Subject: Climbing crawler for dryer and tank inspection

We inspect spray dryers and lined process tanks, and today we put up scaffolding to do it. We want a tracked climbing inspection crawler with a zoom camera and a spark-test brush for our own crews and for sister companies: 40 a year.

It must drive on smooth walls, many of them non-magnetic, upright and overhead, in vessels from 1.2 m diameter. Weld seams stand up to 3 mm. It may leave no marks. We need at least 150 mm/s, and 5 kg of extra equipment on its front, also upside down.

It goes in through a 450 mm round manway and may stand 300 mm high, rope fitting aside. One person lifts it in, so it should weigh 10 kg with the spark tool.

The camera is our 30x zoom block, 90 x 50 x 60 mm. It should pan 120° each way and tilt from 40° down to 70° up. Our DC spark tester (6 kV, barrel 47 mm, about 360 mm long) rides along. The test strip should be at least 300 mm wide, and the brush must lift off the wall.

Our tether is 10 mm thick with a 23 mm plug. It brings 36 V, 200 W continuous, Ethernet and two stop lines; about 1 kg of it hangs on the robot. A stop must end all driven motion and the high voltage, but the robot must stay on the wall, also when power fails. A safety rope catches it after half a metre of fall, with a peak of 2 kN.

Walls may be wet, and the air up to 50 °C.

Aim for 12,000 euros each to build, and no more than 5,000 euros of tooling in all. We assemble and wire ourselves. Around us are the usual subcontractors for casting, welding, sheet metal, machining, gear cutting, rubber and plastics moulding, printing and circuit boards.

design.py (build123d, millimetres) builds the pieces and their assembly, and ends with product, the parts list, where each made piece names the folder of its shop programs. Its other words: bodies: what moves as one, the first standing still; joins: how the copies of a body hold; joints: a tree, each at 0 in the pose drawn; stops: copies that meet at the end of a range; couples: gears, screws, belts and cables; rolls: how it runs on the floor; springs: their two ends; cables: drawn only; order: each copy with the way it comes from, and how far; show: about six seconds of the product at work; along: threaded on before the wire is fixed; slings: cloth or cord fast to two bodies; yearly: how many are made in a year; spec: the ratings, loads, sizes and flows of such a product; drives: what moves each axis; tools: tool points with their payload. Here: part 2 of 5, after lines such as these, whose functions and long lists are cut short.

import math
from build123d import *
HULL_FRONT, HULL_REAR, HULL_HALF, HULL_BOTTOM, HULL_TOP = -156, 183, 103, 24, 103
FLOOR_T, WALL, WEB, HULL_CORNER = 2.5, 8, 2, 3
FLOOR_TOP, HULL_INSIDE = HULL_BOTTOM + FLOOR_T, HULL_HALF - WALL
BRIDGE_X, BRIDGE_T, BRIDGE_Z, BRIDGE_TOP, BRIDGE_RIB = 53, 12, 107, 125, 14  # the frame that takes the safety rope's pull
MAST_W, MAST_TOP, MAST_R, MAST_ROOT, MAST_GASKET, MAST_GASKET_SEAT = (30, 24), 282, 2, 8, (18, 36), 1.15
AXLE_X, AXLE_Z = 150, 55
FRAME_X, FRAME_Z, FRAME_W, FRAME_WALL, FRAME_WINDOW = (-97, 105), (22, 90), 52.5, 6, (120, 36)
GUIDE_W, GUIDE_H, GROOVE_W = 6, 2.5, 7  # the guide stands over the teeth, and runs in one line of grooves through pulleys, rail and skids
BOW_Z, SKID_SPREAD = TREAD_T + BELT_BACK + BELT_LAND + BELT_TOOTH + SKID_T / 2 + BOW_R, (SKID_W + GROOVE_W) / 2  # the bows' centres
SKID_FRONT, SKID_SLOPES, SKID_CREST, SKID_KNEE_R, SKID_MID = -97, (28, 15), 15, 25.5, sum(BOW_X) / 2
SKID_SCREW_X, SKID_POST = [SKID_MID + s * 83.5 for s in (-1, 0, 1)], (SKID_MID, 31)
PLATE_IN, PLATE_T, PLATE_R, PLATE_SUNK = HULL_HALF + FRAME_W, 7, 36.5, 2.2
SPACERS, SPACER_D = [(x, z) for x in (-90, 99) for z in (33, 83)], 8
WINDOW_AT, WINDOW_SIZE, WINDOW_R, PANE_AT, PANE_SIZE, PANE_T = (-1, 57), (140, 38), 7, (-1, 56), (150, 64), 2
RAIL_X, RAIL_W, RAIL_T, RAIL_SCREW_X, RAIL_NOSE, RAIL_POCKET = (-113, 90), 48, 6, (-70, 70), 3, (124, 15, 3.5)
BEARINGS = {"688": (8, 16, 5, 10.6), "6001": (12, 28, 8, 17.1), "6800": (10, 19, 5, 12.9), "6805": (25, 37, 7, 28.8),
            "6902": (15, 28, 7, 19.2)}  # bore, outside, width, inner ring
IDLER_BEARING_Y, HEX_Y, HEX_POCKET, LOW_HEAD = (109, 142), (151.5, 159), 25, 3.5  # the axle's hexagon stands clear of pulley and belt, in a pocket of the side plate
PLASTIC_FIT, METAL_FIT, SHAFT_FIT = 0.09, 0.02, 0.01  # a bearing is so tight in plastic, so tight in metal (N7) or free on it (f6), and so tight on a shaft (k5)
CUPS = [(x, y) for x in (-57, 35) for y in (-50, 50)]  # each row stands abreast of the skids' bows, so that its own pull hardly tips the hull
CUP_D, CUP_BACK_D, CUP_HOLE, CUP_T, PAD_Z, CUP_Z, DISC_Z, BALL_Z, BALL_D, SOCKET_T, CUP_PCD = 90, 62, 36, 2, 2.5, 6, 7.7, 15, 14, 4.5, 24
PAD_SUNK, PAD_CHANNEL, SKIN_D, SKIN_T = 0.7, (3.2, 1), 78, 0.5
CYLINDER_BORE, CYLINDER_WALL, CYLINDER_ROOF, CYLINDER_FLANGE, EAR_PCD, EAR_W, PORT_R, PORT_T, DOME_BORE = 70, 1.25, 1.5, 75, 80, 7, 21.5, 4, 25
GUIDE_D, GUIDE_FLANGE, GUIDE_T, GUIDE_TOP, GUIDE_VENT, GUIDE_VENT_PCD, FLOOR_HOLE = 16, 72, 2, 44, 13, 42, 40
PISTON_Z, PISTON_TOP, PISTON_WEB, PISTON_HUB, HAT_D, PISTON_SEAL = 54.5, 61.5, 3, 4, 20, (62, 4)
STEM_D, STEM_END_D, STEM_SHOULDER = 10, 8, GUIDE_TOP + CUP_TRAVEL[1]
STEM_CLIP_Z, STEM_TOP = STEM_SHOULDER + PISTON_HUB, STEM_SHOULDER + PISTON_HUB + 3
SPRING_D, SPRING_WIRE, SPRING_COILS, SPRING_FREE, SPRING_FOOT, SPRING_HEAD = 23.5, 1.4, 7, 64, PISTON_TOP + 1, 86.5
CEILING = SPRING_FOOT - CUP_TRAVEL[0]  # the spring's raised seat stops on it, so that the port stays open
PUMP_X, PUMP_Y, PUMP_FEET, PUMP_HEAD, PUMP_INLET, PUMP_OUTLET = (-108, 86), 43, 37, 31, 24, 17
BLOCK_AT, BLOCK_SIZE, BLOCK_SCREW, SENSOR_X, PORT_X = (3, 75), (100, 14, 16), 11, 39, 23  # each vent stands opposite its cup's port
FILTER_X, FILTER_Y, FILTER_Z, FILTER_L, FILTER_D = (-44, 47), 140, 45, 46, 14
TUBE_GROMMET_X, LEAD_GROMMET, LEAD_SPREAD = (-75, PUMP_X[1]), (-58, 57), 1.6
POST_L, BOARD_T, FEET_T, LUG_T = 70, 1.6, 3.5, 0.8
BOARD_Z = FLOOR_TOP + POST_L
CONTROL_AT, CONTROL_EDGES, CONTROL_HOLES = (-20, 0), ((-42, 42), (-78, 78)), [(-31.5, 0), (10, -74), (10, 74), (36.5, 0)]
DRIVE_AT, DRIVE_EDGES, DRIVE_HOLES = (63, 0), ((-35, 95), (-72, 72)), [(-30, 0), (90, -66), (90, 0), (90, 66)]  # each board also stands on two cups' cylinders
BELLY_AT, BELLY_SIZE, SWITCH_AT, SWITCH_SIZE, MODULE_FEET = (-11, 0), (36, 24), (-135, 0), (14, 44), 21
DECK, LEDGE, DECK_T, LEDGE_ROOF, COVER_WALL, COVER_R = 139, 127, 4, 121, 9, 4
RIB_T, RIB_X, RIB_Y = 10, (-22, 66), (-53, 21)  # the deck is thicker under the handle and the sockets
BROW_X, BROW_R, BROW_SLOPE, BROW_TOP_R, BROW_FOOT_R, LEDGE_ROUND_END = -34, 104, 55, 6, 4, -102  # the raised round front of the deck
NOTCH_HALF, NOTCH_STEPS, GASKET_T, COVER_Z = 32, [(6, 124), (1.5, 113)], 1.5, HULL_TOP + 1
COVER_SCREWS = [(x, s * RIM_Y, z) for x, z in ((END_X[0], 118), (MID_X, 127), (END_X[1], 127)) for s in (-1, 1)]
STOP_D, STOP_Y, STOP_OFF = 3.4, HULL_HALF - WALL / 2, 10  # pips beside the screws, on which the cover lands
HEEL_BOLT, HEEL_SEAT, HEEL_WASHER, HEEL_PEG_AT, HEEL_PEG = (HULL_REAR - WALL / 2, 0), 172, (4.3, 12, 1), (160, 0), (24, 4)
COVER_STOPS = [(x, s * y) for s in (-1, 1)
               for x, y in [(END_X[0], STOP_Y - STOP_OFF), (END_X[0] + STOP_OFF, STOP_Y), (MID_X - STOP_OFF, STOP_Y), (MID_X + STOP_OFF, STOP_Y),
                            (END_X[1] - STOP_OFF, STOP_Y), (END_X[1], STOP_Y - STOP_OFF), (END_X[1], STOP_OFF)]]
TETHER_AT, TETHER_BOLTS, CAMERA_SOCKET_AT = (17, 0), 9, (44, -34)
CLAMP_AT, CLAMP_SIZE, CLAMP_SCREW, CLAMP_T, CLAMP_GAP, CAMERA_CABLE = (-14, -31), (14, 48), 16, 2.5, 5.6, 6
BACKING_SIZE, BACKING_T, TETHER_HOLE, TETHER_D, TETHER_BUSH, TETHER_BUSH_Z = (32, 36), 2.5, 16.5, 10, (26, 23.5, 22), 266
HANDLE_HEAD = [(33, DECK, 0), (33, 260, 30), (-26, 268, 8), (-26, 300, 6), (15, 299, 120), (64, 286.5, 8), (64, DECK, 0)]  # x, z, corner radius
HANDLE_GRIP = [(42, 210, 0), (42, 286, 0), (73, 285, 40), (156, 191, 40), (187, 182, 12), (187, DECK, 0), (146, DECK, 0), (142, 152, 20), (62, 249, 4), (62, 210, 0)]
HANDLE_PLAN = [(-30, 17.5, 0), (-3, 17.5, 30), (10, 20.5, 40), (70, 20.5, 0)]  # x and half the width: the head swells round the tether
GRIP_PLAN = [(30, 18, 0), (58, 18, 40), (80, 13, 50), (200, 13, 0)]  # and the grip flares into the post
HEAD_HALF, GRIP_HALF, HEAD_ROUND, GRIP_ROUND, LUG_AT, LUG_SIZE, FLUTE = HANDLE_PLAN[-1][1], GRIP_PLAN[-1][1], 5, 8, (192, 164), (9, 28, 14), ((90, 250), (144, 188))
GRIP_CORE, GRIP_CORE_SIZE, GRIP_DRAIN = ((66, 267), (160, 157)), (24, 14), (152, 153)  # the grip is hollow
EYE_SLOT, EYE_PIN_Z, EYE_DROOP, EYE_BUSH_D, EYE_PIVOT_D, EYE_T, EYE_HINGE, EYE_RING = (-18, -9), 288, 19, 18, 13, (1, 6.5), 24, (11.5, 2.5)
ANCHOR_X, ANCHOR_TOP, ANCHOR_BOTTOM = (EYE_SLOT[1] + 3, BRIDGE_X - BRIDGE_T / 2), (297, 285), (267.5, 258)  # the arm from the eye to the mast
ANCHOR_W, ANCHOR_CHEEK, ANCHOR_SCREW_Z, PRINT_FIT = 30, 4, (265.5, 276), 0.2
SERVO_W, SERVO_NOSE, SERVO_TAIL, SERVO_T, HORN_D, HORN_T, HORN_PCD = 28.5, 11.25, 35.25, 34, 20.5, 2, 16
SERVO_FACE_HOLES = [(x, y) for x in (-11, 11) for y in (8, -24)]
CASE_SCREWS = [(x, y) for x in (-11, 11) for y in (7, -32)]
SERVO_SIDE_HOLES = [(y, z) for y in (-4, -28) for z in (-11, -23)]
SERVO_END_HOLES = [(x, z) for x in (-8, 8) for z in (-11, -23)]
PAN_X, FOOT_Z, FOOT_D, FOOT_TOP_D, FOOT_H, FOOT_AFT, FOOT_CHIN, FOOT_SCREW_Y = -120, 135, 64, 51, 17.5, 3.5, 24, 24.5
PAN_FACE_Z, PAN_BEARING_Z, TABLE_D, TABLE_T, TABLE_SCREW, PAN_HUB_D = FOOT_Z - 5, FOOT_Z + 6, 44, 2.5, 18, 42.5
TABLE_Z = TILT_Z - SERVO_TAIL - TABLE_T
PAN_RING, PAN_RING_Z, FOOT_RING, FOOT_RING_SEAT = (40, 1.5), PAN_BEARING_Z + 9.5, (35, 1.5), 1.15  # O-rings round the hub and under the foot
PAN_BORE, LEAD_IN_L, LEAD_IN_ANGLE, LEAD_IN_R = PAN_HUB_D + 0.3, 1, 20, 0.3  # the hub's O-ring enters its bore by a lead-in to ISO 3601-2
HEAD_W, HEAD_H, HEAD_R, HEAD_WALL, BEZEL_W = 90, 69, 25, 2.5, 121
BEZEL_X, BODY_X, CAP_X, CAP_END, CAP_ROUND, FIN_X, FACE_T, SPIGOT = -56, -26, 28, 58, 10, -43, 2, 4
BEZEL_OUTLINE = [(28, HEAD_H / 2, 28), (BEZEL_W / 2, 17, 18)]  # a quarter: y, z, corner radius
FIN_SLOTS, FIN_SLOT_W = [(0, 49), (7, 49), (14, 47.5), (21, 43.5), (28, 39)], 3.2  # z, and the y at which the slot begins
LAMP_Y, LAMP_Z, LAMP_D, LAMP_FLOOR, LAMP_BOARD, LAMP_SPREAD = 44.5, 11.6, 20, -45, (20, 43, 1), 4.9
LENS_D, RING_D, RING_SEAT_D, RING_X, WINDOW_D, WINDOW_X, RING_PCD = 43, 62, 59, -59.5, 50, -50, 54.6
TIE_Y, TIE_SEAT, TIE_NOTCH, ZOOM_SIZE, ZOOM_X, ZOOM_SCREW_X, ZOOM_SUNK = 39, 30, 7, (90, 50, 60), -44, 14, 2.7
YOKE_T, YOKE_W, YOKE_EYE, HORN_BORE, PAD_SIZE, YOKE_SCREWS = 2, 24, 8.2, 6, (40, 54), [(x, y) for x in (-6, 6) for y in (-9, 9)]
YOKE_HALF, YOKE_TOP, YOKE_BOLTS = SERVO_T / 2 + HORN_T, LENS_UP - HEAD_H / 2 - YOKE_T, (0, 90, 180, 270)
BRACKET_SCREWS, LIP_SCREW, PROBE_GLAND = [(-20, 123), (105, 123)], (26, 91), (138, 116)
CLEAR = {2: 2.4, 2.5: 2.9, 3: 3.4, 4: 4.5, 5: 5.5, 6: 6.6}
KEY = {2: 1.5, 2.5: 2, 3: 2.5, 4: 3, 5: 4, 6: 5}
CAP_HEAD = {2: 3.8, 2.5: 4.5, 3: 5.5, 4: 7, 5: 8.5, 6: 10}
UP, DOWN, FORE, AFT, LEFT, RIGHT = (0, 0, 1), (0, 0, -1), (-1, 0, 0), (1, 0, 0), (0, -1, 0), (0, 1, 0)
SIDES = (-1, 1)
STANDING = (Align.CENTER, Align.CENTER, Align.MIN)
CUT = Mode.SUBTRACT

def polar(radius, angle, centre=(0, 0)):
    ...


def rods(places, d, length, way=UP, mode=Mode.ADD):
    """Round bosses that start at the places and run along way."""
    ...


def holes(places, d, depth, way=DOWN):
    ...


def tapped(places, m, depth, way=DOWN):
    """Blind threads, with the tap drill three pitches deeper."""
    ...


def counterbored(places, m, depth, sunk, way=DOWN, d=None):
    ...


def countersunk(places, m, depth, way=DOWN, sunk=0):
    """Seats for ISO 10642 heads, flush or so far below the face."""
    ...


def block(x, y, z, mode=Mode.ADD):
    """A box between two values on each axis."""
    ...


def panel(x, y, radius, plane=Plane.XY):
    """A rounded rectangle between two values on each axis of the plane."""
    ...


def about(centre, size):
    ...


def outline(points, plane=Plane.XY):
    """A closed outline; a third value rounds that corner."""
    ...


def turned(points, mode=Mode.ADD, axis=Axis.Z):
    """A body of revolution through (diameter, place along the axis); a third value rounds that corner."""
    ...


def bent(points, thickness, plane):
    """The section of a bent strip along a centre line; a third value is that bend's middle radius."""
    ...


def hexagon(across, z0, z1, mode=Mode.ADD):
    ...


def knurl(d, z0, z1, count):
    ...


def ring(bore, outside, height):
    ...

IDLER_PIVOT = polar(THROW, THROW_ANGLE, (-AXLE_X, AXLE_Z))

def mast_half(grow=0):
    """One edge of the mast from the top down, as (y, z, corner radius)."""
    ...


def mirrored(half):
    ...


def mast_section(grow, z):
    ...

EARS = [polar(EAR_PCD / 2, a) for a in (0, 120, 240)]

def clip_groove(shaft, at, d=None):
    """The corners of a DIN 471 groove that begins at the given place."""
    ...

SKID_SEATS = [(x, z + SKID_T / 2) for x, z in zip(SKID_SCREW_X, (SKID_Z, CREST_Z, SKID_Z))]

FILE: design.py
def make_track_frame():
    (x0, x1), (z0, z1) = FRAME_X, FRAME_Z
    low, high = z0 + FRAME_WALL, z1 - FRAME_WALL
    bump = lambda foot, top, half: [(SKID_MID - half - 9, foot, 6.5), (SKID_MID - half, top, 4), (SKID_MID + half, top, 4), (SKID_MID + half + 9, foot, 6.5)]
    with BuildPart() as frame:
        extrude(outline([(x0, z0, 2), *bump(z0, SKID_SEATS[1][1], 5), (x1, z0, 5), (x1, z1, 5), (x0, z1, 5)]), FRAME_W / 2, both=True)
        extrude(outline([(x0 + 15, low, 6.5), *bump(low, SKID_POST[1] + 7, 5), (x1 - 14, low, 6.5), (x1 - 14, high, 6.5), (x0 + 15, high, 6.5)]), FRAME_W / 2, both=True,
                mode=CUT)
        extrude(panel((x0 + 4, x1 - 4), (z0 + 19, z1 - 15), 6.5), FRAME_W / 2, both=True, mode=CUT)
        holes([(x, z, FRAME_W / 2) for x, z in SPACERS + [SKID_POST]], SPACER_D + 0.1, FRAME_W)
        holes([(x, z1, s * SKID_SPREAD) for x in RAIL_SCREW_X for s in SIDES], 3, FRAME_WALL, LEFT)
        extrude(panel(*about((0, 0), FRAME_WINDOW), 6.5, Plane.XZ.offset(-z1)), FRAME_WALL, LEFT, mode=CUT)  # under the slide rail
        for (x, z), (_, end) in zip(SKID_SEATS, (SPACERS[0], SKID_POST, SPACERS[0])):
            holes([(x, z, s * SKID_SPREAD) for s in SIDES], 3, end - z, RIGHT)
        holes([(x, z0, s * (FILTER_Y - HULL_HALF - FRAME_W / 2)) for x in FILTER_X for s in SIDES], CLEAR[3], FRAME_WALL, RIGHT)
    return frame.part


def make_slide_rail():
    with BuildPart() as rail:  # carries the upper run
        block(RAIL_X, (-RAIL_W / 2, RAIL_W / 2), (0, RAIL_T))
        fillet(rail.edges().filter_by(Axis.Y).group_by(Axis.Z)[0].sort_by(Axis.X)[0], RAIL_NOSE)
        for s in SIDES:
            extrude(panel(*about((0, s * (SKID_SPREAD + 1)), RAIL_POCKET[:2]), 4), RAIL_POCKET[2], mode=CUT)
        block(RAIL_X, (-GROOVE_W / 2, GROOVE_W / 2), (RAIL_T - GUIDE_H - 0.5, RAIL_T), CUT)
        countersunk([(x, s * SKID_SPREAD, RAIL_T) for x in RAIL_SCREW_X for s in SIDES], 3, RAIL_T)
    return rail.part


def side_plate(side):
    with BuildPart() as plate:
        with BuildSketch():
            with Locations((0, AXLE_Z)):
                SlotCenterToCenter(2 * AXLE_X, 2 * PLATE_R)
        extrude(amount=PLATE_T)
        fillet(plate.edges().group_by(Axis.Z)[-1], 1.5)
        extrude(panel(*about(WINDOW_AT, WINDOW_SIZE), WINDOW_R), PLATE_T, mode=CUT)
        extrude(panel(*about(PANE_AT, [v + 0.6 for v in PANE_SIZE]), 6.3), PANE_T, mode=CUT)
        holes([(AXLE_X, AXLE_Z, 0)], BEARINGS["6800"][1] - PLASTIC_FIT, BEARINGS["6800"][2] + 0.3, UP)  # 6800 bearing
        counterbored([(x, z, PLATE_T) for x, z in SPACERS], 4, PLATE_T, PLATE_SUNK, d=8.2)
        holes([(*IDLER_PIVOT, 0)], HEX_POCKET, HEX_Y[1] - PLATE_IN + 0.3, UP)
        holes([(*IDLER_PIVOT, PLATE_T)], CAP_HEAD[5] + 0.1, PLATE_T)  # steadies the head of the tension screw
        if side > 0:
            mirror(about=Plane.XY, mode=Mode.REPLACE)
    return plate.part


def make_left_side_plate():
    return side_plate(-1)


def make_right_side_plate():
    return side_plate(1)


def make_window_pane():
    with BuildPart() as pane:
        extrude(panel(*about((0, 0), PANE_SIZE), 6), PANE_T)
    return pane.part


# Suction cups: each piece about the cup's axis, and all but socket, seal and spring at their height over the wall

SEAT_Z = BALL_Z - 6.1  # floor of the O-ring under the ball
CUP = [(CUP_HOLE, CUP_Z), (CUP_BACK_D - 2, CUP_Z, 3), (SKIN_D - 2, 2), (SKIN_D, SKIN_T), (CUP_D, SKIN_T), (CUP_D, SKIN_T + 1), (CUP_D - 8, SKIN_T + 1.6, 3),
       (CUP_BACK_D, CUP_Z + CUP_T, 4), (CUP_HOLE, CUP_Z + CUP_T)]
CUP_PAD = [(6, PAD_Z), (52, PAD_Z), (56, PAD_Z + 2), (56, CUP_Z), (CUP_HOLE - 0.6, CUP_Z), (CUP_HOLE - 0.6, DISC_Z), (6, DISC_Z)]
CUP_DISC = [(8.5, DISC_Z), (CUP_BACK_D - 2, DISC_Z), (CUP_BACK_D - 2, DISC_Z + 1.5), (32, DISC_Z + 3), (32, BALL_Z), (BALL_D + 0.1, BALL_Z), (BALL_D + 0.1, SEAT_Z + 2.2),
            (12.4, SEAT_Z + 1.2), (12.4, SEAT_Z), (8.5, SEAT_Z)]
SOCKET_MOUTH, NECK_D, STEM_BORE = 11.9, 7, 4.5
GUIDE = [(STEM_D + 0.08, FLOOR_TOP), (GUIDE_FLANGE + 0.05, FLOOR_TOP), (GUIDE_FLANGE + 0.05, FLOOR_TOP + GUIDE_T), (GUIDE_D, FLOOR_TOP + GUIDE_T),
         (GUIDE_D, GUIDE_TOP - 0.5), (GUIDE_D - 1, GUIDE_TOP), (STEM_D + 0.08, GUIDE_TOP)]
STEM_RING_Z = STEM_SHOULDER + PISTON_HUB / 2
STEM = [(STEM_BORE, BALL_Z), (NECK_D, BALL_Z), (NECK_D, BALL_Z + 8), (STEM_D, BALL_Z + 8), (STEM_D, STEM_SHOULDER - 0.3), (STEM_D - 0.4, STEM_SHOULDER),
        (STEM_END_D, STEM_SHOULDER), (STEM_END_D, STEM_RING_Z - 0.65), (6.4, STEM_RING_Z - 0.65), (6.4, STEM_RING_Z + 0.65), (STEM_END_D, STEM_RING_Z + 0.65),  # 6 x 1 O-ring
        *clip_groove(STEM_END_D, STEM_CLIP_Z), (STEM_END_D, STEM_TOP - 0.5), (STEM_END_D - 1, STEM_TOP), (STEM_BORE, STEM_TOP)]
SEAL_Z = PISTON_Z + 1  # the seal snaps over a low step, and the air presses it up against the land
PISTON = [(STEM_END_D + 0.02, STEM_SHOULDER + 0.3), (STEM_END_D + 0.6, STEM_SHOULDER), (GUIDE_D + 1, STEM_SHOULDER), (GUIDE_D + 1, PISTON_TOP - PISTON_WEB),
          (PISTON_SEAL[0] - 4, PISTON_TOP - PISTON_WEB), (PISTON_SEAL[0] - 4, PISTON_Z), (PISTON_SEAL[0], PISTON_Z), (PISTON_SEAL[0] + 0.8, SEAL_Z - 0.4),
          (PISTON_SEAL[0] + 0.8, SEAL_Z - 0.15), (PISTON_SEAL[0], SEAL_Z - 0.15), (PISTON_SEAL[0], SEAL_Z + PISTON_SEAL[1]), (CYLINDER_BORE - 0.4, SEAL_Z + PISTON_SEAL[1]),
          (CYLINDER_BORE - 0.4, PISTON_TOP), (DOME_BORE + 6, PISTON_TOP), (DOME_BORE + 6, SPRING_FOOT), (HAT_D, SPRING_FOOT), (HAT_D, STEM_CLIP_Z - 0.5),
          (HAT_D - 1, STEM_CLIP_Z), (STEM_END_D + 0.02, STEM_CLIP_Z)]
CYLINDER_D, DOME_D, PORT_Z = CYLINDER_BORE + 2 * CYLINDER_WALL, DOME_BORE + 2 * CYLINDER_WALL, CEILING + PORT_T
CYLINDER = [(0, SPRING_HEAD), (DOME_BORE, SPRING_HEAD), (DOME_BORE, CEILING), (CYLINDER_BORE, CEILING), (CYLINDER_BORE, FLOOR_TOP + GUIDE_T + 1),
            (CYLINDER_BORE + 0.8, FLOOR_TOP + GUIDE_T), (GUIDE_FLANGE, FLOOR_TOP + GUIDE_T), (GUIDE_FLANGE, FLOOR_TOP), (EAR_PCD + EAR_W, FLOOR_TOP),
            (EAR_PCD + EAR_W, FLOOR_TOP + FEET_T), (CYLINDER_D, FLOOR_TOP + FEET_T), (CYLINDER_D, CEILING + CYLINDER_ROOF), (2 * PORT_R + 12, CEILING + CYLINDER_ROOF),
            (2 * PORT_R + 9, PORT_Z), (DOME_D, PORT_Z), (DOME_D, SPRING_HEAD + CYLINDER_ROOF), (7, SPRING_HEAD + CYLINDER_ROOF), (7, BOARD_Z), (0, BOARD_Z)]
CUP_SCREWS, SOCKET_SCREWS = ([polar(CUP_PCD / 2, a) for a in range(first, 360, 120)] for first in (0, 60))


def make_suction_cup():
    with BuildPart() as cup:
        turned(CUP)
    return cup.part


def make_lip_skin():
    with BuildPart() as skin:  # etched PTFE film, vulcanised to the lip: no rubber touches the wall
        turned([(SKIN_D, 0), (CUP_D, 0), (CUP_D, SKIN_T), (SKIN_D, SKIN_T)])
    return skin.part


def make_slide_pad():
    with BuildPart() as pad:  # clamps the cup, and slides on the wall under vacuum
        turned(CUP_PAD)
        countersunk([(x, y, PAD_Z) for x, y in CUP_SCREWS], 3, DISC_Z - PAD_Z, UP, PAD_SUNK)  # the heads stay clear of the wall
        with BuildSketch(Plane.XY.offset(PAD_Z)):  # channels, so that the pad doesn't shut the port when it lands
            with PolarLocations(CUP_BACK_D / 4, 3, 60):
                Rectangle(CUP_BACK_D / 2, PAD_CHANNEL[0])
        extrude(amount=PAD_CHANNEL[1], mode=CUT)
    return pad.part


def make_cup_disc():
    with BuildPart() as disc:
        turned(CUP_DISC)
        tapped([(x, y, DISC_Z) for x, y in CUP_SCREWS], 3, 4.4, UP)  # blind from both sides, so that no air passes
        tapped([(x, y, BALL_Z) for x, y in SOCKET_SCREWS], 3, 4.4)
    return disc.part


def make_ball_socket():
    with BuildPart() as socket:
        turned([(SOCKET_MOUTH, 0), (32, 0), (32, SOCKET_T - 0.5), (31, SOCKET_T), (SOCKET_MOUTH, SOCKET_T)])
        Sphere(BALL_D / 2 + 0.05, mode=CUT)
        countersunk([(x, y, SOCKET_T) for x, y in SOCKET_SCREWS], 3, SOCKET_T)
    return socket.part


def make_cup_stem():
    with BuildPart() as stem:  # hollow: the vacuum passes through it
        with BuildSketch(Plane.XZ):
            add(outline([(d / 2, z) for d, z in STEM]))
            with Locations((0, BALL_Z)):
                Circle(BALL_D / 2)
            split(bisect_by=Plane.YZ.offset(STEM_BORE / 2))
        revolve(axis=Axis.Z)
    return stem.part


def make_stem_guide():
    with BuildPart() as guide:
        turned(GUIDE)
        holes([(*polar(GUIDE_VENT_PCD / 2, a), FLOOR_TOP) for a in range(0, 360, 60)], GUIDE_VENT, GUIDE_T, UP)  # air and drain for the room under the piston
    return guide.part


def make_cup_piston():
    with BuildPart() as piston:  # the cup's own vacuum stands over it, and so draws the hull to the wall
        turned(PISTON)
        block((HAT_D / 2 + 0.5, HAT_D), (-HAT_D, HAT_D), (PISTON_TOP, SPRING_FOOT), CUT)  # a flat, past which the air goes while the seat is on its stop
    return piston.part


def make_piston_seal():
    bore, high = PISTON_SEAL
    with BuildPart() as seal:  # its lips face the outside air
        turned([(bore, 0), (bore + 1.2, 0), (bore + 1.6, high - 1.2), (CYLINDER_BORE - 1.6, high - 1.2), (CYLINDER_BORE - 0.8, 0), (CYLINDER_BORE, 0), (CYLINDER_BORE, 1),
                (CYLINDER_BORE - 0.4, high), (bore, high)])
    return seal.part


def make_cup_cylinder():
    with BuildPart() as cylinder:  # it also shuts the hull over the stem
        turned(CYLINDER)
        with BuildSketch(Plane.XY.offset(FLOOR_TOP)) as flange:
            Circle(CYLINDER_FLANGE / 2)
            with PolarLocations(EAR_PCD / 2, len(EARS)):
                Rectangle(2 * EAR_W, EAR_W)
            fillet([v for v in flange.vertices() if math.hypot(v.X, v.Y) < EAR_PCD / 2 and abs(v.Y) > 1], 3.2)
        extrude(amount=POST_L, mode=Mode.INTERSECT)
        holes([(x, y, FLOOR_TOP) for x, y in EARS], CLEAR[2.5], FEET_T, UP)
        holes([(PORT_R, 0, PORT_Z)], 5, PORT_T)  # M5 port
        tapped([(0, 0, BOARD_Z)], 3, 6)
    return cylinder.part


def make_cup_spring():
    return ring(SPRING_D - 2 * SPRING_WIRE, SPRING_D, SPRING_HEAD - SPRING_FOOT)


# Vacuum circuits


def make_elbow():
    with BuildPart() as elbow:  # M5, 4 mm tube
        rods([(0, 0, -4)], 5, 4)
        hexagon(8, 0, 4)
        rods([(0, 0, 4)], 8, 8)
        rods([(-5, 0, 12)], 10, 23, AFT)
        holes([(18, 0, 12)], 4.1, 15, FORE)
        holes([(0, 0, -4)], 2.5, 16, UP)
    return elbow.part


def push_fitting(length):
    with BuildPart() as fitting:  # M5, 4 mm tube
        turned([(0, -4), (5, -4), (5, 0), (9.6, 0), (9.6, length - 2.2), (7, length - 2.2), (7, length - 1), (9, length - 1), (9, length), (0, length)])
        hexagon(10, length - 8, length - 3)
        holes([(0, 0, length)], 4.1, 14)
        holes([(0, 0, length)], 2.5, length + 4)
    return fitting.part


def make_pump():
    with BuildPart() as pump:  # diaphragm head toward -x
        extrude(panel((-PUMP_FEET - 5, PUMP_FEET + 5), (-10, 10), 4), FEET_T)
        extrude(panel((-PUMP_HEAD, -3), (-14, 14), 3, Plane.XY.offset(FEET_T)), 36)
        rods([(-3, 0, 16)], 27, 33, AFT)
        rods([(-PUMP_OUTLET, 0, 0)], 5, FLOOR_T + 0.5, DOWN)  # blows air and water out through the floor
        holes([(-PUMP_OUTLET, 0, 4)], 3, 8)
        holes([(s * PUMP_FEET, 0, 0) for s in SIDES], CLEAR[2.5], FEET_T, UP)
        holes([(-PUMP_HEAD, 0, PUMP_INLET)], 5, 6, AFT)  # M5 inlet
    return pump.part


def make_valve_block():
    length, high, deep = BLOCK_SIZE
    with BuildPart() as manifold:  # two separate galleries, each with the cup's port, a sensor, a vent and the way to the filter
        Box(length, high, deep, align=STANDING)
        for s in SIDES:
            holes([(s * length / 2, 0, deep / 2)], 4.2, length / 2 - PORT_X + 4, (-s, 0, 0))
            with Locations(Plane((s * (PORT_X - 4), 0, deep / 2), z_dir=(-s, 0, 0))):
                Cone(2.1, 0, 1.26, align=STANDING, mode=CUT)  # the drill's point
            holes([(s * length / 2, 0, deep / 2)], 5, 5.5, (-s, 0, 0))
            for x, z, way in ((SENSOR_X, deep, DOWN), (PORT_X, deep, DOWN), (PORT_X, 0, UP)):
                holes([(s * x, 0, z)], 4.2, deep / 2, way)
                holes([(s * x, 0, z)], 5, 5, way)
        holes([(s * BLOCK_SCREW, 0, deep) for s in SIDES], CLEAR[3], deep)
    return manifold.part


def make_vent_valve():
    with BuildPart() as valve:
        turned([(0, -4), (5, -4), (5, 0), (11, 0), (11, 5), (15, 5), (15, 21, 1), (0, 21)])
        hexagon(12, 0, 4)
    return valve.part


def make_vacuum_sensor():
    with BuildPart() as sensor:
        turned([(0, -4), (5, -4), (5, 0), (9, 0), (9, 15), (5, 18), (0, 18)])
        hexagon(10, 0, 6)
    return sensor.part


def make_filter_ends():
    with BuildPart() as ends:  # push-in ends on one core
        for s in SIDES:
            turned([(0, 0), (6, 0), (6, s * 10), (15, s * 10), (15, s * 19), (8, s * 20), (8, s * 21.5), (11, s * 21.5), (11, s * FILTER_L / 2), (0, s * FILTER_L / 2)],
                   axis=Axis.X)
            holes([(s * FILTER_L / 2, 0, 0)], 4.1, 11, (-s, 0, 0))
    return ends.part


def make_filter_clip():
    foot = FRAME_Z[0] + FRAME_WALL - FILTER_Z
    with BuildPart() as clip:  # open toward the side plate: the filter pulls out by hand
        rods([(-4, 0, 0)], FILTER_D + 2.4, 8, AFT)
        rods([(0, 0, foot)], 5.6, -foot)
        holes([(-4, 0, 0)], FILTER_D, 8, AFT)
        block((-4, 4), (0, FILTER_D), (0.7 - FILTER_D / 2, FILTER_D / 2 - 0.7), CUT)
        holes([(0, 0, foot)], 3, -foot, UP)
    return clip.part


def make_filter_bowl():
    with BuildPart() as bowl:
        turned([(9, -10), (FILTER_D, -10), (FILTER_D, 10), (9, 10)], axis=Axis.X)
    return bowl.part


def grommet(hole, bore, wall, outside, lip):
    with BuildPart() as part:
        turned([(bore, -wall - 1.5), (hole + 2, -wall - 1.5), (hole + 3, -wall), (hole, -wall), (hole, 0), (outside, 0), (outside, lip / 2), (outside - 4, lip / 2 + 0.3),
                (outside - 5, lip), (bore, lip)])
    return part.part


def make_lead_grommet():
    with BuildPart() as part:  # one bore for each of four leads
        add(grommet(12, 0, WEB, 15, 1.5))
        holes([(a * LEAD_SPREAD, b * LEAD_SPREAD, 2) for a in SIDES for b in SIDES], 2.05, 8)
    return part.part


# Boards and modules


def board(edges, places):
    with BuildPart() as laminate:
        extrude(panel(*edges, 3), BOARD_T)
        holes(places, 3.2, BOARD_T, UP)
    return laminate.part


def make_control_board():
    return board(CONTROL_EDGES, CONTROL_HOLES + [(x - CONTROL_AT[0], y - CONTROL_AT[1]) for x, y in CUPS[:2]])


def make_drive_board():
    return board(DRIVE_EDGES, DRIVE_HOLES + [(x - DRIVE_AT[0], y - DRIVE_AT[1]) for x, y in CUPS[2:]])


def make_board_post():
    with BuildPart() as post:
        hexagon(5.5, 0, POST_L)
        holes([(0, 0, 0)], 3, 8, UP)
        holes([(0, 0, POST_L)], 3, 8)
    return post.part


def make_earth_lug():
    with BuildPart() as lug:
        Cylinder(3, LUG_T, align=STANDING)
        block((0, 6), (-1.6, 1.6), (0, LUG_T))
        rods([(5, 0, 1.8)], 3.6, 6, AFT)
        holes([(0, 0, 0)], 3.2, LUG_T, UP)
    return lug.part


def module(length, height, lens=0):
    with BuildPart() as case:
        extrude(panel((-6, 6), (-MODULE_FEET - 5, MODULE_FEET + 5), 3), FEET_T)
        extrude(panel((-length / 2, length / 2), (-16, 16), 3), height)
        holes([(0, s * MODULE_FEET, 0) for s in SIDES], CLEAR[2.5], FEET_T, UP)
        if lens:
            rods([(0, 0, 0)], lens, FLOOR_T, DOWN)
    return case.part


def make_servo_hub():
    with BuildPart() as case:
        extrude(panel((-30, 30), (-12, 12), 3), 16)
    return case.part


# Cover and handle


def brow_profile():
    """The step from the deck down to the ledge, as (radius, z, corner radius) about the brow's axis."""
    run = (DECK - LEDGE) / math.tan(math.radians(BROW_SLOPE))
    return [(BROW_R - 10, DECK + 1), (BROW_R - 10, DECK), (BROW_R, DECK, BROW_TOP_R), (BROW_R + run, LEDGE, BROW_FOOT_R), (BROW_R + 70, LEDGE), (BROW_R + 70, DECK + 1)]

def rounded_slab(top):
    with BuildPart() as slab:
        extrude(panel((HULL_FRONT, HULL_REAR), (-HULL_HALF, HULL_HALF), COVER_R + 0.5, Plane.XY.offset(COVER_Z)), top - COVER_Z)
        fillet(slab.edges().group_by(Axis.Z)[-1], COVER_R)
    return slab.part


def ledge_rounding():
    """What the rounding cutter takes off the ledge; it runs out before the brow."""
    with BuildPart() as waste:
        block((HULL_FRONT - 1, LEDGE_ROUND_END), (-HULL_HALF - 1, HULL_HALF + 1), (LEDGE - COVER_R, LEDGE))
        add(rounded_slab(LEDGE), mode=CUT)
        with BuildSketch(Plane.XZ):
            with Locations((0, LEDGE - COVER_R)):
                Rectangle(COVER_R + 2, COVER_R, align=Align.MIN)
            with Locations((COVER_R + 2, LEDGE - COVER_R)):
                Circle(COVER_R, mode=CUT)
        end = revolve(axis=Axis.Z, mode=Mode.PRIVATE)
        with Locations(*[(LEDGE_ROUND_END, s * (HULL_HALF + 1.99)) for s in SIDES]):
            add(end)
    return waste.part


PAN_SERVO_SCREWS = [(PAN_X - y, x) for x, y in SERVO_FACE_HOLES]
FOOT_SCREWS = [(PAN_X + FOOT_AFT, s * FOOT_SCREW_Y) for s in SIDES]
TETHER_SCREWS = [(TETHER_AT[0] + a * TETHER_BOLTS, TETHER_AT[1] + b * TETHER_BOLTS) for a in SIDES for b in SIDES]
CLAMP_SCREWS = [(CLAMP_AT[0], CLAMP_AT[1] + s * CLAMP_SCREW) for s in SIDES]


def make_cover():
    inside = (HULL_FRONT + COVER_WALL, HULL_REAR - COVER_WALL), (COVER_WALL - HULL_HALF, HULL_HALF - COVER_WALL)
    top = lambda places: [(x, y, DECK) for x, y in places]
    with BuildPart() as cover:
        add(rounded_slab(DECK))
        revolve(outline(brow_profile(), Plane((BROW_X, 0, 0), x_dir=RIGHT, z_dir=AFT)), Axis((BROW_X, 0, 0), UP), 180, mode=CUT)
        add(ledge_rounding(), mode=CUT)
        for deep, z in NOTCH_STEPS:  # the recess in the front face
            extrude(panel((HULL_FRONT - 8, HULL_FRONT + deep), (-NOTCH_HALF, NOTCH_HALF), 3.2, Plane.XY.offset(z)), LEDGE - z, mode=CUT)
        extrude(panel(*inside, 9, Plane.XY.offset(HULL_TOP)), LEDGE_ROOF - HULL_TOP, mode=CUT)
        for x, y in (((-72, inside[0][1]), inside[1]), ((-108, 0), (-62, 62))):
            extrude(panel(x, y, 9, Plane.XY.offset(HULL_TOP)), DECK - RIB_T - HULL_TOP, mode=CUT)
        with BuildSketch(Plane.XY.offset(HULL_TOP)) as room:
            add(panel((-70, inside[0][1] - 2), (-86, 86), 9))
            add(panel(RIB_X, RIB_Y, 9), mode=CUT)
            add(panel((HEEL_PEG_AT[0] - 18, HULL_REAR), (-18, 18), 9), mode=CUT)
            fillet([v for v in room.vertices() if abs(v.X - inside[0][1] + 2) < 0.01 and abs(v.Y) < 19], 5.5)
        extrude(amount=DECK - DECK_T - HULL_TOP, mode=CUT)
        rods([(x, y, HULL_TOP) for x, y in COVER_STOPS], STOP_D, COVER_Z - HULL_TOP)
        extrude(panel((PAN_X - SERVO_NOSE - 2, PAN_X + SERVO_TAIL + 2), (-SERVO_W / 2 - 2, SERVO_W / 2 + 2), 5.5, Plane.XY.offset(HULL_TOP)), PAN_FACE_Z - HULL_TOP,
                mode=CUT)
        holes(top([(PAN_X + FOOT_AFT, 0)]), FOOT_D + 0.4, DECK - FOOT_Z)
        holes(top([(PAN_X, 0)]), HORN_D + 1, 20)
        holes(top(PAN_SERVO_SCREWS), CLEAR[2.5], 20)
        holes(top(FOOT_SCREWS + TETHER_SCREWS), CLEAR[3], 20)
        extrude(panel(*about((BRIDGE_X, 0), (BRIDGE_T + 6, MAST_W[0] + MAST_ROOT)), 5.5, Plane.XY.offset(BRIDGE_TOP)), MAST_ROOT, mode=CUT)
        extrude(mast_section(0.3, DECK), RIB_T, DOWN, mode=CUT)
        extrude(panel(*about((BRIDGE_X, 0), [v + 0.4 for v in MAST_GASKET]), 5.2, Plane.XY.offset(DECK)), MAST_GASKET_SEAT, DOWN, mode=CUT)
        holes(top([HEEL_PEG_AT]), HEEL_PEG[0] + 2 * PRINT_FIT, HEEL_PEG[1] + 0.3)
        holes(top([HEEL_BOLT]), CLEAR[4], DECK - HULL_TOP)
        holes(top([TETHER_AT]), TETHER_HOLE, RIB_T)
        holes(top([CAMERA_SOCKET_AT]), 12.5, RIB_T)
        holes(top(CLAMP_SCREWS + [LIP_SCREW]), 3, RIB_T)
        for x, y, seat in COVER_SCREWS:
            counterbored([(x, y, DECK)], 3, DECK - HULL_TOP, DECK - seat)
        holes([(x, HULL_HALF, z) for x, z in BRACKET_SCREWS], 4, COVER_WALL, LEFT)
        holes([(PROBE_GLAND[0], HULL_HALF, PROBE_GLAND[1])], 12, COVER_WALL, LEFT)  # M12 x 1.5 gland
    return cover.part


def make_cover_gasket():
    with BuildPart() as gasket:
        extrude(panel((HULL_FRONT, HULL_REAR), (-HULL_HALF, HULL_HALF), COVER_R + 0.5), GASKET_T)
        extrude(panel((HULL_FRONT + WALL, HULL_REAR - WALL), (-HULL_INSIDE, HULL_INSIDE), 6), GASKET_T, mode=CUT)
        holes([p[:2] for p in COVER_SCREWS], CLEAR[3], GASKET_T, UP)
        holes([HEEL_BOLT], 4.1, GASKET_T, UP)
        holes(COVER_STOPS, STOP_D + 0.3, GASKET_T, UP)
    return gasket.part


def make_mast_gasket():
    with BuildPart() as gasket:  # the handle's foot squeezes it against the mast
        extrude(panel(*about((BRIDGE_X, 0), MAST_GASKET), 5) - mast_section(0, 0), GASKET_T)
    return gasket.part


def handle_limb(points, plan, radius):
    with BuildPart() as limb:
        extrude(outline(points, Plane.XZ), HEAD_HALF + 1, both=True)
        extrude(outline(plan + [(x, -y, r) for x, y, r in plan[::-1]]), 2 * MAST_TOP, UP, mode=Mode.INTERSECT)
        fillet([e for e in limb.edges() if abs(e.center().Y) > 1 and e.center().Z > DECK + 0.01 and is_sharp(limb, e)], radius)
    return limb.part


def is_sharp(builder, edge):
    a, b = (face.normal_at(edge @ 0.5) for face in builder.faces() if edge in face.edges())
    return a.dot(b) < 0.9


def anchor_side(grow=0, fore=0, aft=0):
    """The anchor arm seen from the side, drawn out so far at its ends."""
    ends = (ANCHOR_X[0] - fore, ANCHOR_X[1] + aft)
    along = lambda z, x: z[0] + (z[1] - z[0]) * (x - ANCHOR_X[0]) / (ANCHOR_X[1] - ANCHOR_X[0])
    return outline([(x, along(ANCHOR_BOTTOM, x) - grow) for x in ends] + [(x, along(ANCHOR_TOP, x) + grow) for x in ends[::-1]], Plane.XZ)


def make_anchor_arm():
    with BuildPart() as arm:  # lies inside the handle's head, and is screwed to the mast: the rope hangs on metal all the way
        extrude(anchor_side(aft=ANCHOR_CHEEK), ANCHOR_W / 2, both=True)
        block((ANCHOR_X[1], BRIDGE_X), [s * (MAST_W[1] / 2 + 0.05) for s in SIDES], (DECK, EYE_PIN_Z), CUT)  # two cheeks take the mast between them
        rods([(ANCHOR_X[0], 0, EYE_PIN_Z)], EYE_BUSH_D - 0.4, ANCHOR_X[0] - EYE_SLOT[1], FORE)
        with Locations(TETHER_AT):
            add(tether_way(), mode=CUT)
        holes([(EYE_SLOT[1], 0, EYE_PIN_Z)], 6, TETHER_AT[0] - EYE_SLOT[1], AFT)
        holes([(ANCHOR_X[1], 0, z) for z in ANCHOR_SCREW_Z], 6, ANCHOR_X[1] - TETHER_AT[0], FORE)
    return arm.part


def make_handle():
    with BuildPart() as handle:
        add(handle_limb(HANDLE_HEAD, HANDLE_PLAN, HEAD_ROUND))
        split(bisect_by=Plane.YZ.offset(EYE_SLOT[1]))
        add(handle_limb(HANDLE_GRIP, GRIP_PLAN, GRIP_ROUND))
        with Locations(Plane((LUG_AT[0], 0, LUG_AT[1]), z_dir=RIGHT)):
            add(handle_lug())
        with Locations((TETHER_AT[0] + 4, 0, DECK)):  # room for the tether's plug
            add(turned_room(), mode=CUT)
        with Locations(TETHER_AT):
            add(tether_way(PRINT_FIT), mode=CUT)
        for s in SIDES:  # a flute along each side of the grip
            (x0, z0), (x1, z1) = FLUTE
            with Locations(Plane((x0, s * (GRIP_HALF + 4), z0), z_dir=(x1 - x0, 0, z1 - z0))):
                add(capsule(12, math.dist(*FLUTE)), mode=CUT)
        # The post slides over the mast, and the anchor arm into the head
        extrude(outline(mirrored(mast_half(PRINT_FIT) + [(MAST_W[0] / 2 + PRINT_FIT, DECK)]), Plane.YZ.offset(BRIDGE_X)), BRIDGE_T / 2 + PRINT_FIT, both=True, mode=CUT)
        extrude(anchor_side(PRINT_FIT, ANCHOR_X[0] - EYE_SLOT[1], ANCHOR_CHEEK + PRINT_FIT), ANCHOR_W / 2 + PRINT_FIT, both=True, mode=CUT)
        holes([(BRIDGE_X, 0, z) for z in ANCHOR_SCREW_Z], CAP_HEAD[6] + 1.5, 45, AFT)
        (x0, z0), (x1, z1) = GRIP_CORE
        with BuildSketch(Plane((x0, 0, z0), x_dir=RIGHT, z_dir=(x1 - x0, 0, z1 - z0))):
            SlotOverall(*GRIP_CORE_SIZE, rotation=90)
        extrude(amount=math.dist(*GRIP_CORE), mode=CUT)
        holes([(GRIP_DRAIN[0], 0, GRIP_DRAIN[1])], 5, GRIP_HALF, RIGHT)  # lets powder and water out
        # The grip braces the mast lengthwise: a peg in the deck takes the shear, and a bolt into the rear wall the pull
        rods([(*HEEL_PEG_AT, DECK)], *HEEL_PEG, DOWN)
        holes([(*HEEL_BOLT, HEEL_SEAT)], CLEAR[4], HEEL_SEAT - DECK)
        holes([(*HEEL_BOLT, HEEL_SEAT)], HEEL_WASHER[1] + 0.5, 20, UP)
    return handle.part


def make_handle_nose():
    with BuildPart() as nose:  # the cheek before the eye, a piece of its own that shuts the anchor arm in
        add(handle_limb(HANDLE_HEAD, HANDLE_PLAN, HEAD_ROUND))
        split(bisect_by=Plane.YZ.offset(EYE_SLOT[1]), keep=Keep.BOTTOM)
        extrude(panel((EYE_SLOT[0] - PRINT_FIT, EYE_SLOT[1]), (EYE_PIN_Z - 15, EYE_PIN_Z + 20), 3, Plane.XZ), HEAD_HALF, both=True, mode=CUT)
        extrude(anchor_side(0, ANCHOR_X[0] - EYE_SLOT[1], ANCHOR_X[0] - ANCHOR_X[1]), ANCHOR_W / 2, both=True)
        with BuildSketch(Plane.YZ.offset(EYE_SLOT[0])):  # its spigot is a fork round the arm's boss
            SlotCenterPoint((0, EYE_PIN_Z + 10), (0, EYE_PIN_Z), EYE_BUSH_D + 2 * PRINT_FIT)
        extrude(amount=15, mode=CUT)
        holes([(EYE_SLOT[0], 0, EYE_PIN_Z)], CAP_HEAD[6] + 0.5, 10, FORE)
    return nose.part


def handle_lug():
    bore, outside, thick = LUG_SIZE
    with BuildPart() as part:
        turned([(bore, -thick / 2, 2), (outside, -thick / 2, HEAD_ROUND), (outside, thick / 2, HEAD_ROUND), (bore, thick / 2, 2)])
    return part.part


def tether_way(grow=0):
    """A taper that lets the tether's 23 mm plug pass."""
    wide, narrow, high = TETHER_BUSH
    with BuildPart() as part:
        turned([(d and d + 2 * grow, TETHER_BUSH_Z + z) for d, z in [(0, -30), (wide, -30), (wide, 0), (narrow, high), (narrow, high + 15), (0, high + 15)]])
    return part.part


def make_tether_bush():
    wide, narrow, high = TETHER_BUSH
    with BuildPart() as bush:  # laid round the tether and pushed up into the anchor arm: a pull wedges it tighter
        turned([(TETHER_D, 0), (wide + 0.2, 0), (narrow + 0.2, high), (TETHER_D, high)])
        block((0, wide), (-0.3, 0.3), (0, high), CUT)
    return bush.part


def capsule(d, length):
    with BuildPart() as part:
        turned([(0, -d), (d, -d / 4, d), (d, length + d / 4, d), (0, length + d)])
    return part.part


def turned_room():
    with BuildPart() as part:
        turned([(0, -1), (36, -1), (36, 103, 30), (8, 123), (0, 123)])
    return part.part


def make_backing_strip():
    with BuildPart() as strip:  # under the deck, with the threads for the tether socket
        extrude(panel(*about(TETHER_AT, BACKING_SIZE), 4), BACKING_T)
        holes([TETHER_AT], TETHER_HOLE, BACKING_T, UP)
        holes(TETHER_SCREWS, 3, BACKING_T, UP)
    return strip.part


def make_eye_bush():
    high = EYE_SLOT[1] - EYE_SLOT[0]
    with BuildPart() as bush:  # the hoist ring's spool, which its screw clamps on the anchor arm; the screw lies along z
        turned([(6.2, 0), (EYE_BUSH_D, 0), (EYE_BUSH_D, EYE_T[0]), (EYE_PIVOT_D, EYE_T[0]), (EYE_PIVOT_D, EYE_T[1]), (EYE_BUSH_D, EYE_T[1]), (EYE_BUSH_D, high), (6.2, high)])
    return bush.part


def make_eye_swivel():
    with BuildPart() as swivel:  # turns on the spool
        with BuildSketch(Plane.XY.offset(EYE_T[0] + 0.05)):
            Circle(11)
            Polygon((4, -10), (EYE_HINGE - 5, -3), (EYE_HINGE, -3), (EYE_HINGE, 3), (EYE_HINGE - 5, 3), (4, 10), align=None)
            Circle(EYE_PIVOT_D / 2 + 0.05, mode=CUT)
        extrude(amount=EYE_T[1] - EYE_T[0] - 0.1)
        rods([(EYE_HINGE, -3, sum(EYE_T) / 2)], 11, 6, RIGHT)
        holes([(EYE_HINGE, -3, sum(EYE_T) / 2)], 2 * EYE_RING[1] + 1.2, 6, RIGHT)
    return swivel.part


def make_rope_eye():
    with BuildPart() as eye:  # folds in the swivel, so that it lies in line with the rope whichever way that pulls
        with Locations((EYE_HINGE + EYE_RING[0], 0, sum(EYE_T) / 2)):
            Torus(*EYE_RING)
    return eye.part


def make_tether_socket():
    with BuildPart() as socket:
        extrude(panel((-12.5, 12.5), (-12.5, 12.5), 3.5), 2)
        turned([(0, -16), (16, -16), (16, 0), (18, 0), (18, 9), (19.5, 9), (19.5, 14), (16, 14), (16, 6), (0, 6)])
        block((-1, 1), (7, 8.2), (6, 13))  # key
        rods([(*polar(4.6, a), 6) for a in range(0, 360, 45)] + [(s * 1.5, 0, 6) for s in SIDES], 1.2, 5)
        for s in SIDES:  # bayonet pins
            rods([(0, s * 9, 11.5)], 2, 2, (0, s, 0))
        holes([(a * TETHER_BOLTS, b * TETHER_BOLTS, 0) for a in SIDES for b in SIDES], 3.2, 2, UP)
    return socket.part


def make_camera_socket():
    with BuildPart() as socket:  # M12, A-coded
        hexagon(19, 0, 2)
        turned([(0, -14), (12, -14), (12, 0), (14, 0), (14, 9), (12, 9), (12, 19), (0, 19)])
    return socket.part


def make_socket_nut():
    with BuildPart() as nut:
        hexagon(17, 0, 3)
        holes([(0, 0, 3)], 12, 3)
    return nut.part


def make_plug_ring():
    with BuildPart() as nut:
        turned([(0, 0), (14, 0), (14, 8), (0, 8)])
        knurl(15.5, 1.5, 6.5, 24)
        holes([(0, 0, 0)], 12, 6, UP)
    return nut.part


def make_plug_body():
    with BuildPart() as body:  # angled; the cable leaves toward -x
        turned([(0, 0), (14, 0), (14, 16, 2), (0, 16)])
        with Locations((0, 0, 8.5)):
            add(plug_boot())
    return body.part


def plug_boot():
    with BuildPart() as boot:
        turned([(0, 0), (13, 0), (13, -12), (10.5, -22), (10, -30), (0, -30)], axis=Axis.X)
    return boot.part


def make_cable_clamp():
    with BuildPart() as plate:
        extrude(panel(*about((0, 0), CLAMP_SIZE), 3), CLAMP_T)
        holes([(0, s * CLAMP_SCREW, 0) for s in SIDES], CLEAR[3], CLAMP_T, UP)
    return plate.part


def make_thumb_screw():
    with BuildPart() as screw:
        turned([(0, -16), (3, -16), (3, 0), (6, 0), (6, 2.5), (11, 2.5), (11, 7), (10, 7.5), (0, 7.5)])
        knurl(12, 3, 6.8, 24)
        hexagon(2.5, 5.5, 7.5, CUT)
    return screw.part


# Servos: the output turns about z, and the case lies below its face


def servo_case(idler):
    half = SERVO_W / 2
    with BuildPart() as case:
        extrude(outline([(-half, -SERVO_TAIL, 1.5), (half, -SERVO_TAIL, 1.5), (half, SERVO_NOSE - 3.5), (half - 3.5, SERVO_NOSE), (3.5 - half, SERVO_NOSE),
                         (-half, SERVO_NOSE - 3.5)]), SERVO_T, DOWN)
        chamfer(case.edges().filter_by(Axis.Y).group_by(Axis.Z)[-1], 0.8)
        holes([(0, 0, 0)], HORN_D + 0.4, 2.1)
        holes([(0, 0, 0)], 8.1, SERVO_T if idler else 10)
        holes(SERVO_FACE_HOLES, 2.5, 4)
        for s in SIDES:
            holes([(s * half, y, z) for y, z in SERVO_SIDE_HOLES], 2.5, 4, (-s, 0, 0))
        holes([(x, -SERVO_TAIL, z) for x, z in SERVO_END_HOLES], 2.5, 4, RIGHT)
        if idler:
            holes([(0, 0, -SERVO_T)], HORN_D + 0.4, 2.1, UP)
            holes([(x, y, -SERVO_T) for x, y in CASE_SCREWS], CAP_HEAD[2] + 0.1, 1.4, UP)
            holes([(x, y, -SERVO_T) for x, y in CASE_SCREWS], 2, 7, UP)
            for s in SIDES:  # bus sockets
                block((s * (half - 5), s * half), (-21, -11), (1 - SERVO_T, 8 - SERVO_T), CUT)
    return case.part


def servo_horn(idler):
    with BuildPart() as horn:
        rods([(0, 0, HORN_T)], 8, SERVO_T + HORN_T if idler else 12, DOWN)
        for z, way in [(HORN_T, DOWN), (-SERVO_T - HORN_T, UP)][:1 + idler]:
            rods([(0, 0, z)], HORN_D, 2 * HORN_T, way)
            holes([(*polar(HORN_PCD / 2, a), z) for a in range(0, 360, 45)], 2, 2 * HORN_T, way)
        if idler:  # hollow: the lead passes through it to the bus socket
            holes([(0, 0, -SERVO_T - HORN_T)], HORN_BORE, 8, UP)
        with BuildSketch(Plane.XY.offset(HORN_T)):  # the head of the screw that holds the horn lies flush in a recess
            Circle(CAP_HEAD[3] / 2 + 0.4)
            Circle(CAP_HEAD[3] / 2, mode=CUT)
            RegularPolygon(KEY[3] / 2, 6, major_radius=False)
        extrude(amount=-1.5, mode=CUT)
    return horn.part


def make_bus_plug():
    with BuildPart() as plug:
        block((0, 5), (-3.52, 3.52), (-5.02, 5.02))
    return plug.part


# Camera

FOOT = [(0, 0), (FOOT_D, 0), (FOOT_D, 5, 6), (FOOT_TOP_D, FOOT_H, 1.5), (0, FOOT_H)]
PAN_MOUTH = PAN_BORE + 2 * LEAD_IN_L * math.tan(math.radians(LEAD_IN_ANGLE))
SEAL_BORE = [(0, PAN_BEARING_Z + 7 - FOOT_Z), (PAN_BORE, PAN_BEARING_Z + 7 - FOOT_Z), (PAN_BORE, FOOT_H - LEAD_IN_L, LEAD_IN_R), (PAN_MOUTH, FOOT_H, LEAD_IN_R),
             (FOOT_D, FOOT_H), (FOOT_D, FOOT_H + 1), (0, FOOT_H + 1)]
PAN_HUB = [(d, z - PAN_FACE_Z - HORN_T) for d, z in [
    (0, PAN_FACE_Z + HORN_T), (HORN_D, PAN_FACE_Z + HORN_T), (HORN_D, PAN_BEARING_Z - 2), (24, PAN_BEARING_Z - 2), (25 + SHAFT_FIT, PAN_BEARING_Z - 1.5),
    (25 + SHAFT_FIT, PAN_BEARING_Z + 7), (28, PAN_BEARING_Z + 7), (28, PAN_BEARING_Z + 7.7),
    (PAN_HUB_D, PAN_BEARING_Z + 7.7), (PAN_HUB_D, PAN_RING_Z - 1), (PAN_RING[0] + 0.2, PAN_RING_Z - 1), (PAN_RING[0] + 0.2, PAN_RING_Z + 1), (PAN_HUB_D, PAN_RING_Z + 1),
    (PAN_HUB_D, TABLE_Z), (26, TABLE_Z), (26, TABLE_Z - 3), (21, TABLE_Z - 3), (21, PAN_BEARING_Z), (0, PAN_BEARING_Z)]]
PAN_HORN_SCREWS = [polar(HORN_PCD / 2, a) for a in YOKE_BOLTS]
TABLE_HOLES = [(x, z + SERVO_T / 2) for x, z in SERVO_END_HOLES]


def make_camera_foot():
    axis = (-FOOT_AFT, 0)
    with BuildPart() as foot:
        turned(FOOT)
        block((-FOOT_D, -FOOT_AFT - FOOT_CHIN), (-FOOT_D, FOOT_D), (0, FOOT_H), CUT)
        revolve(outline([(d / 2, *rest) for d, *rest in SEAL_BORE], Plane(axis, x_dir=AFT, z_dir=LEFT)), Axis(axis, UP), mode=CUT)
        holes([(*axis, FOOT_H)], BEARINGS["6805"][1] - PLASTIC_FIT, FOOT_H - (PAN_BEARING_Z - FOOT_Z))  # 6805 bearing
        holes([(*axis, FOOT_H)], 33, FOOT_H)
        holes([(*axis, 0)], FOOT_RING[0] + 2 * FOOT_RING[1] + 0.2, FOOT_RING_SEAT, UP)
        holes([(x - PAN_X - FOOT_AFT, y, 0) for x, y in PAN_SERVO_SCREWS if x > PAN_X], 7, 3, UP)  # room for the servo's screws
        tapped([(0, s * FOOT_SCREW_Y, 0) for s in SIDES], 3, 7.5, UP)
    return foot.part


def make_pan_hub():
    with BuildPart() as hub:
        turned(PAN_HUB)
        holes(PAN_HORN_SCREWS, CLEAR[2], PAN_HUB[-1][1], UP)
        holes([(s * TABLE_SCREW, 0, 0) for s in SIDES], 2.5, TABLE_Z - PAN_FACE_Z, UP)
    return hub.part


def make_turntable():
    with BuildPart() as table:
        Cylinder(TABLE_D / 2, TABLE_T, align=STANDING)
        holes(TABLE_HOLES + [(s * TABLE_SCREW, 0) for s in SIDES], CLEAR[2.5], TABLE_T, UP)
    return table.part


YOKE = [(-YOKE_HALF - YOKE_T / 2, -YOKE_W / 2), *[(s * (YOKE_HALF + YOKE_T / 2), YOKE_TOP - YOKE_T / 2, 1.5 * YOKE_T) for s in SIDES],
        (YOKE_HALF + YOKE_T / 2, -YOKE_W / 2)]


def make_yoke_bush():
    with BuildPart() as bush:  # lines the lead's way through yoke and idler
        turned([(3, -4), (HORN_BORE - 0.1, -4), (HORN_BORE - 0.1, 0), (YOKE_EYE - 0.05, 0), (YOKE_EYE - 0.05, YOKE_T), (3, YOKE_T)])
    return bush.part


def make_yoke():
    with BuildPart() as yoke:  # about the tilt axis
        extrude(bent(YOKE, YOKE_T, Plane.YZ), YOKE_W / 2, both=True)
        with BuildSketch(Plane.XZ):
            with Locations((0, YOKE_TOP)):
                SlotCenterToCenter(2 * YOKE_TOP, YOKE_W, rotation=90)
        extrude(amount=YOKE_W, both=True, mode=Mode.INTERSECT)
        holes([(0, -YOKE_W, 0)], YOKE_EYE, 2 * YOKE_W, RIGHT)
        holes([(x, -YOKE_W, z) for x, z in PAN_HORN_SCREWS], CLEAR[2], 2 * YOKE_W, RIGHT)
        holes([(x, y, YOKE_TOP) for x, y in YOKE_SCREWS], CLEAR[2.5], YOKE_T)
    return yoke.part


def make_head_pad():
    with BuildPart() as pad:
        extrude(panel(*about((0, 0), PAD_SIZE), 15), YOKE_T)
        holes(YOKE_SCREWS, CLEAR[2.5], YOKE_T, UP)
    return pad.part


def head_section(x, inset=0):
    return panel(*about((0, 0), (HEAD_W - 2 * inset, HEAD_H - 2 * inset)), HEAD_R - inset, Plane.YZ.offset(x))


def bezel_section(x, inset=0):
    (y0, z0, r0), (y1, z1, r1) = BEZEL_OUTLINE
    slope = math.atan2(z0 - z1, y1 - y0)
    quarter = [(y0 - inset * math.tan(slope / 2), z0 - inset, r0 - inset), (y1 - inset, z1 - inset * math.tan(math.pi / 4 - slope / 2), r1 - inset)]
    half = quarter + [(y, -z, r) for y, z, r in quarter[::-1]]
    return outline(half + [(-y, z, r) for y, z, r in half[::-1]], Plane.YZ.offset(x))


RING_SCREWS = [polar(RING_PCD / 2, a) for a in range(45, 360, 90)]
WEB_X = (WINDOW_X + 2, WINDOW_X + 5)  # the wall between window and zoom block
LAMP_WIRES, WIRE_SPREAD, SERVO_LEAD, LEAD_SLEEVE = (LAMP_Y - 7.8, -LAMP_Z), 1.35, (0, -29), (2, 4, 4)


def make_lamp_bezel():
    with BuildPart() as bezel:
        extrude(bezel_section(BEZEL_X), BODY_X - BEZEL_X, AFT)
        fillet(bezel.edges().group_by(Axis.X)[0], 2)
        extrude(bezel_section(BEZEL_X, 3), FACE_T, AFT, mode=CUT)
        extrude(head_lugs(BODY_X), SPIGOT, AFT)
        extrude(panel((-29, 29), (-31, 31), 4, Plane.YZ.offset(WEB_X[1])), 30, AFT, mode=CUT)
        holes([(BEZEL_X, 0, 0)], RING_SEAT_D + 0.2, WEB_X[0] - BEZEL_X, AFT)
        holes([(BEZEL_X, 0, 0)], LENS_D, 30, AFT)
        holes([(WEB_X[0], 0, 0)], WINDOW_D + 0.4, 1.15, AFT)  # seat of the window's O-ring
        holes([(BEZEL_X, y, z) for y, z in RING_SCREWS], CLEAR[2], 30, AFT)
        for s in SIDES:
            with BuildSketch(Plane.YZ.offset(BEZEL_X)):
                with Locations((s * LAMP_Y, 0)):
                    SlotCenterToCenter(2 * LAMP_Z, LAMP_D + 0.6, rotation=90)
            extrude(amount=LAMP_FLOOR - BEZEL_X, mode=CUT)
            with BuildSketch(Plane.YZ.offset(FIN_X)):
                with Locations(*[(s * (y + 15), z * k) for z, y in FIN_SLOTS for k in (SIDES if z else (1,))]):
                    SlotOverall(30, FIN_SLOT_W)
            extrude(amount=BODY_X - FIN_X, mode=CUT)
            holes([(LAMP_FLOOR, s * LAMP_WIRES[0], s * LAMP_WIRES[1])], 4.5, 30, AFT)
        tapped([(BODY_X + SPIGOT, s * TIE_Y, 0) for s in SIDES], 3, 10, FORE)
    return bezel.part


def make_face_plate():
    with BuildPart() as plate:
        extrude(bezel_section(0, 3.2), FACE_T, AFT)
        holes([(0, 0, 0)], RING_SEAT_D + 0.3, FACE_T, AFT)
        holes([(0, a * LAMP_Y, b * LAMP_Z) for a in SIDES for b in SIDES], LAMP_D - 0.7, FACE_T, AFT)
    return plate.part


LENS_RING = [(WINDOW_D + 2, RING_X), (RING_D - 5, RING_X), (RING_D, BEZEL_X - 0.8), (RING_D, BEZEL_X), (RING_SEAT_D, BEZEL_X), (RING_SEAT_D, WEB_X[0]),
             (WINDOW_D + 0.4, WEB_X[0]), (WINDOW_D + 0.4, WINDOW_X - 0.1),
             (LENS_D, WINDOW_X - 0.1), (LENS_D, WINDOW_X - 1.5), (LENS_D + 4, WINDOW_X - 2.5), (LENS_D + 4, WINDOW_X - 4), (WINDOW_D + 1, WINDOW_X - 5)]


def make_lens_ring():
    with BuildPart() as part:  # along z, which points aft
        turned(LENS_RING)
        tapped([(x, y, WEB_X[0]) for x, y in RING_SCREWS], 2, 4.5)
    return part.part


def make_lens_window():
    with BuildPart() as glass:
        Cylinder(WINDOW_D / 2, WEB_X[0] - WINDOW_X, align=STANDING)
    return glass.part


def make_lamp_board():
    with BuildPart() as laminate:
        with BuildSketch():
            SlotOverall(LAMP_BOARD[1], LAMP_BOARD[0], rotation=90)
        extrude(amount=LAMP_BOARD[2])
    return laminate.part


def make_lamp_optic():
    high = LAMP_FLOOR - LAMP_BOARD[2] - BEZEL_X
    with BuildPart() as optic:  # three lenses over three lamps; its rim lies under the face plate
        turned([(LAMP_D - 2, 0), (LAMP_D, 0), (LAMP_D, high - FACE_T), (LAMP_D - 1, high - FACE_T), (LAMP_D - 1, high), (0, high), (0, 3), (LAMP_D - 2, 3)])
        with Locations((0, 0, high + 5)):
            with PolarLocations(LAMP_SPREAD, 3, 90):
                Sphere(6.4, mode=CUT)
    return optic.part
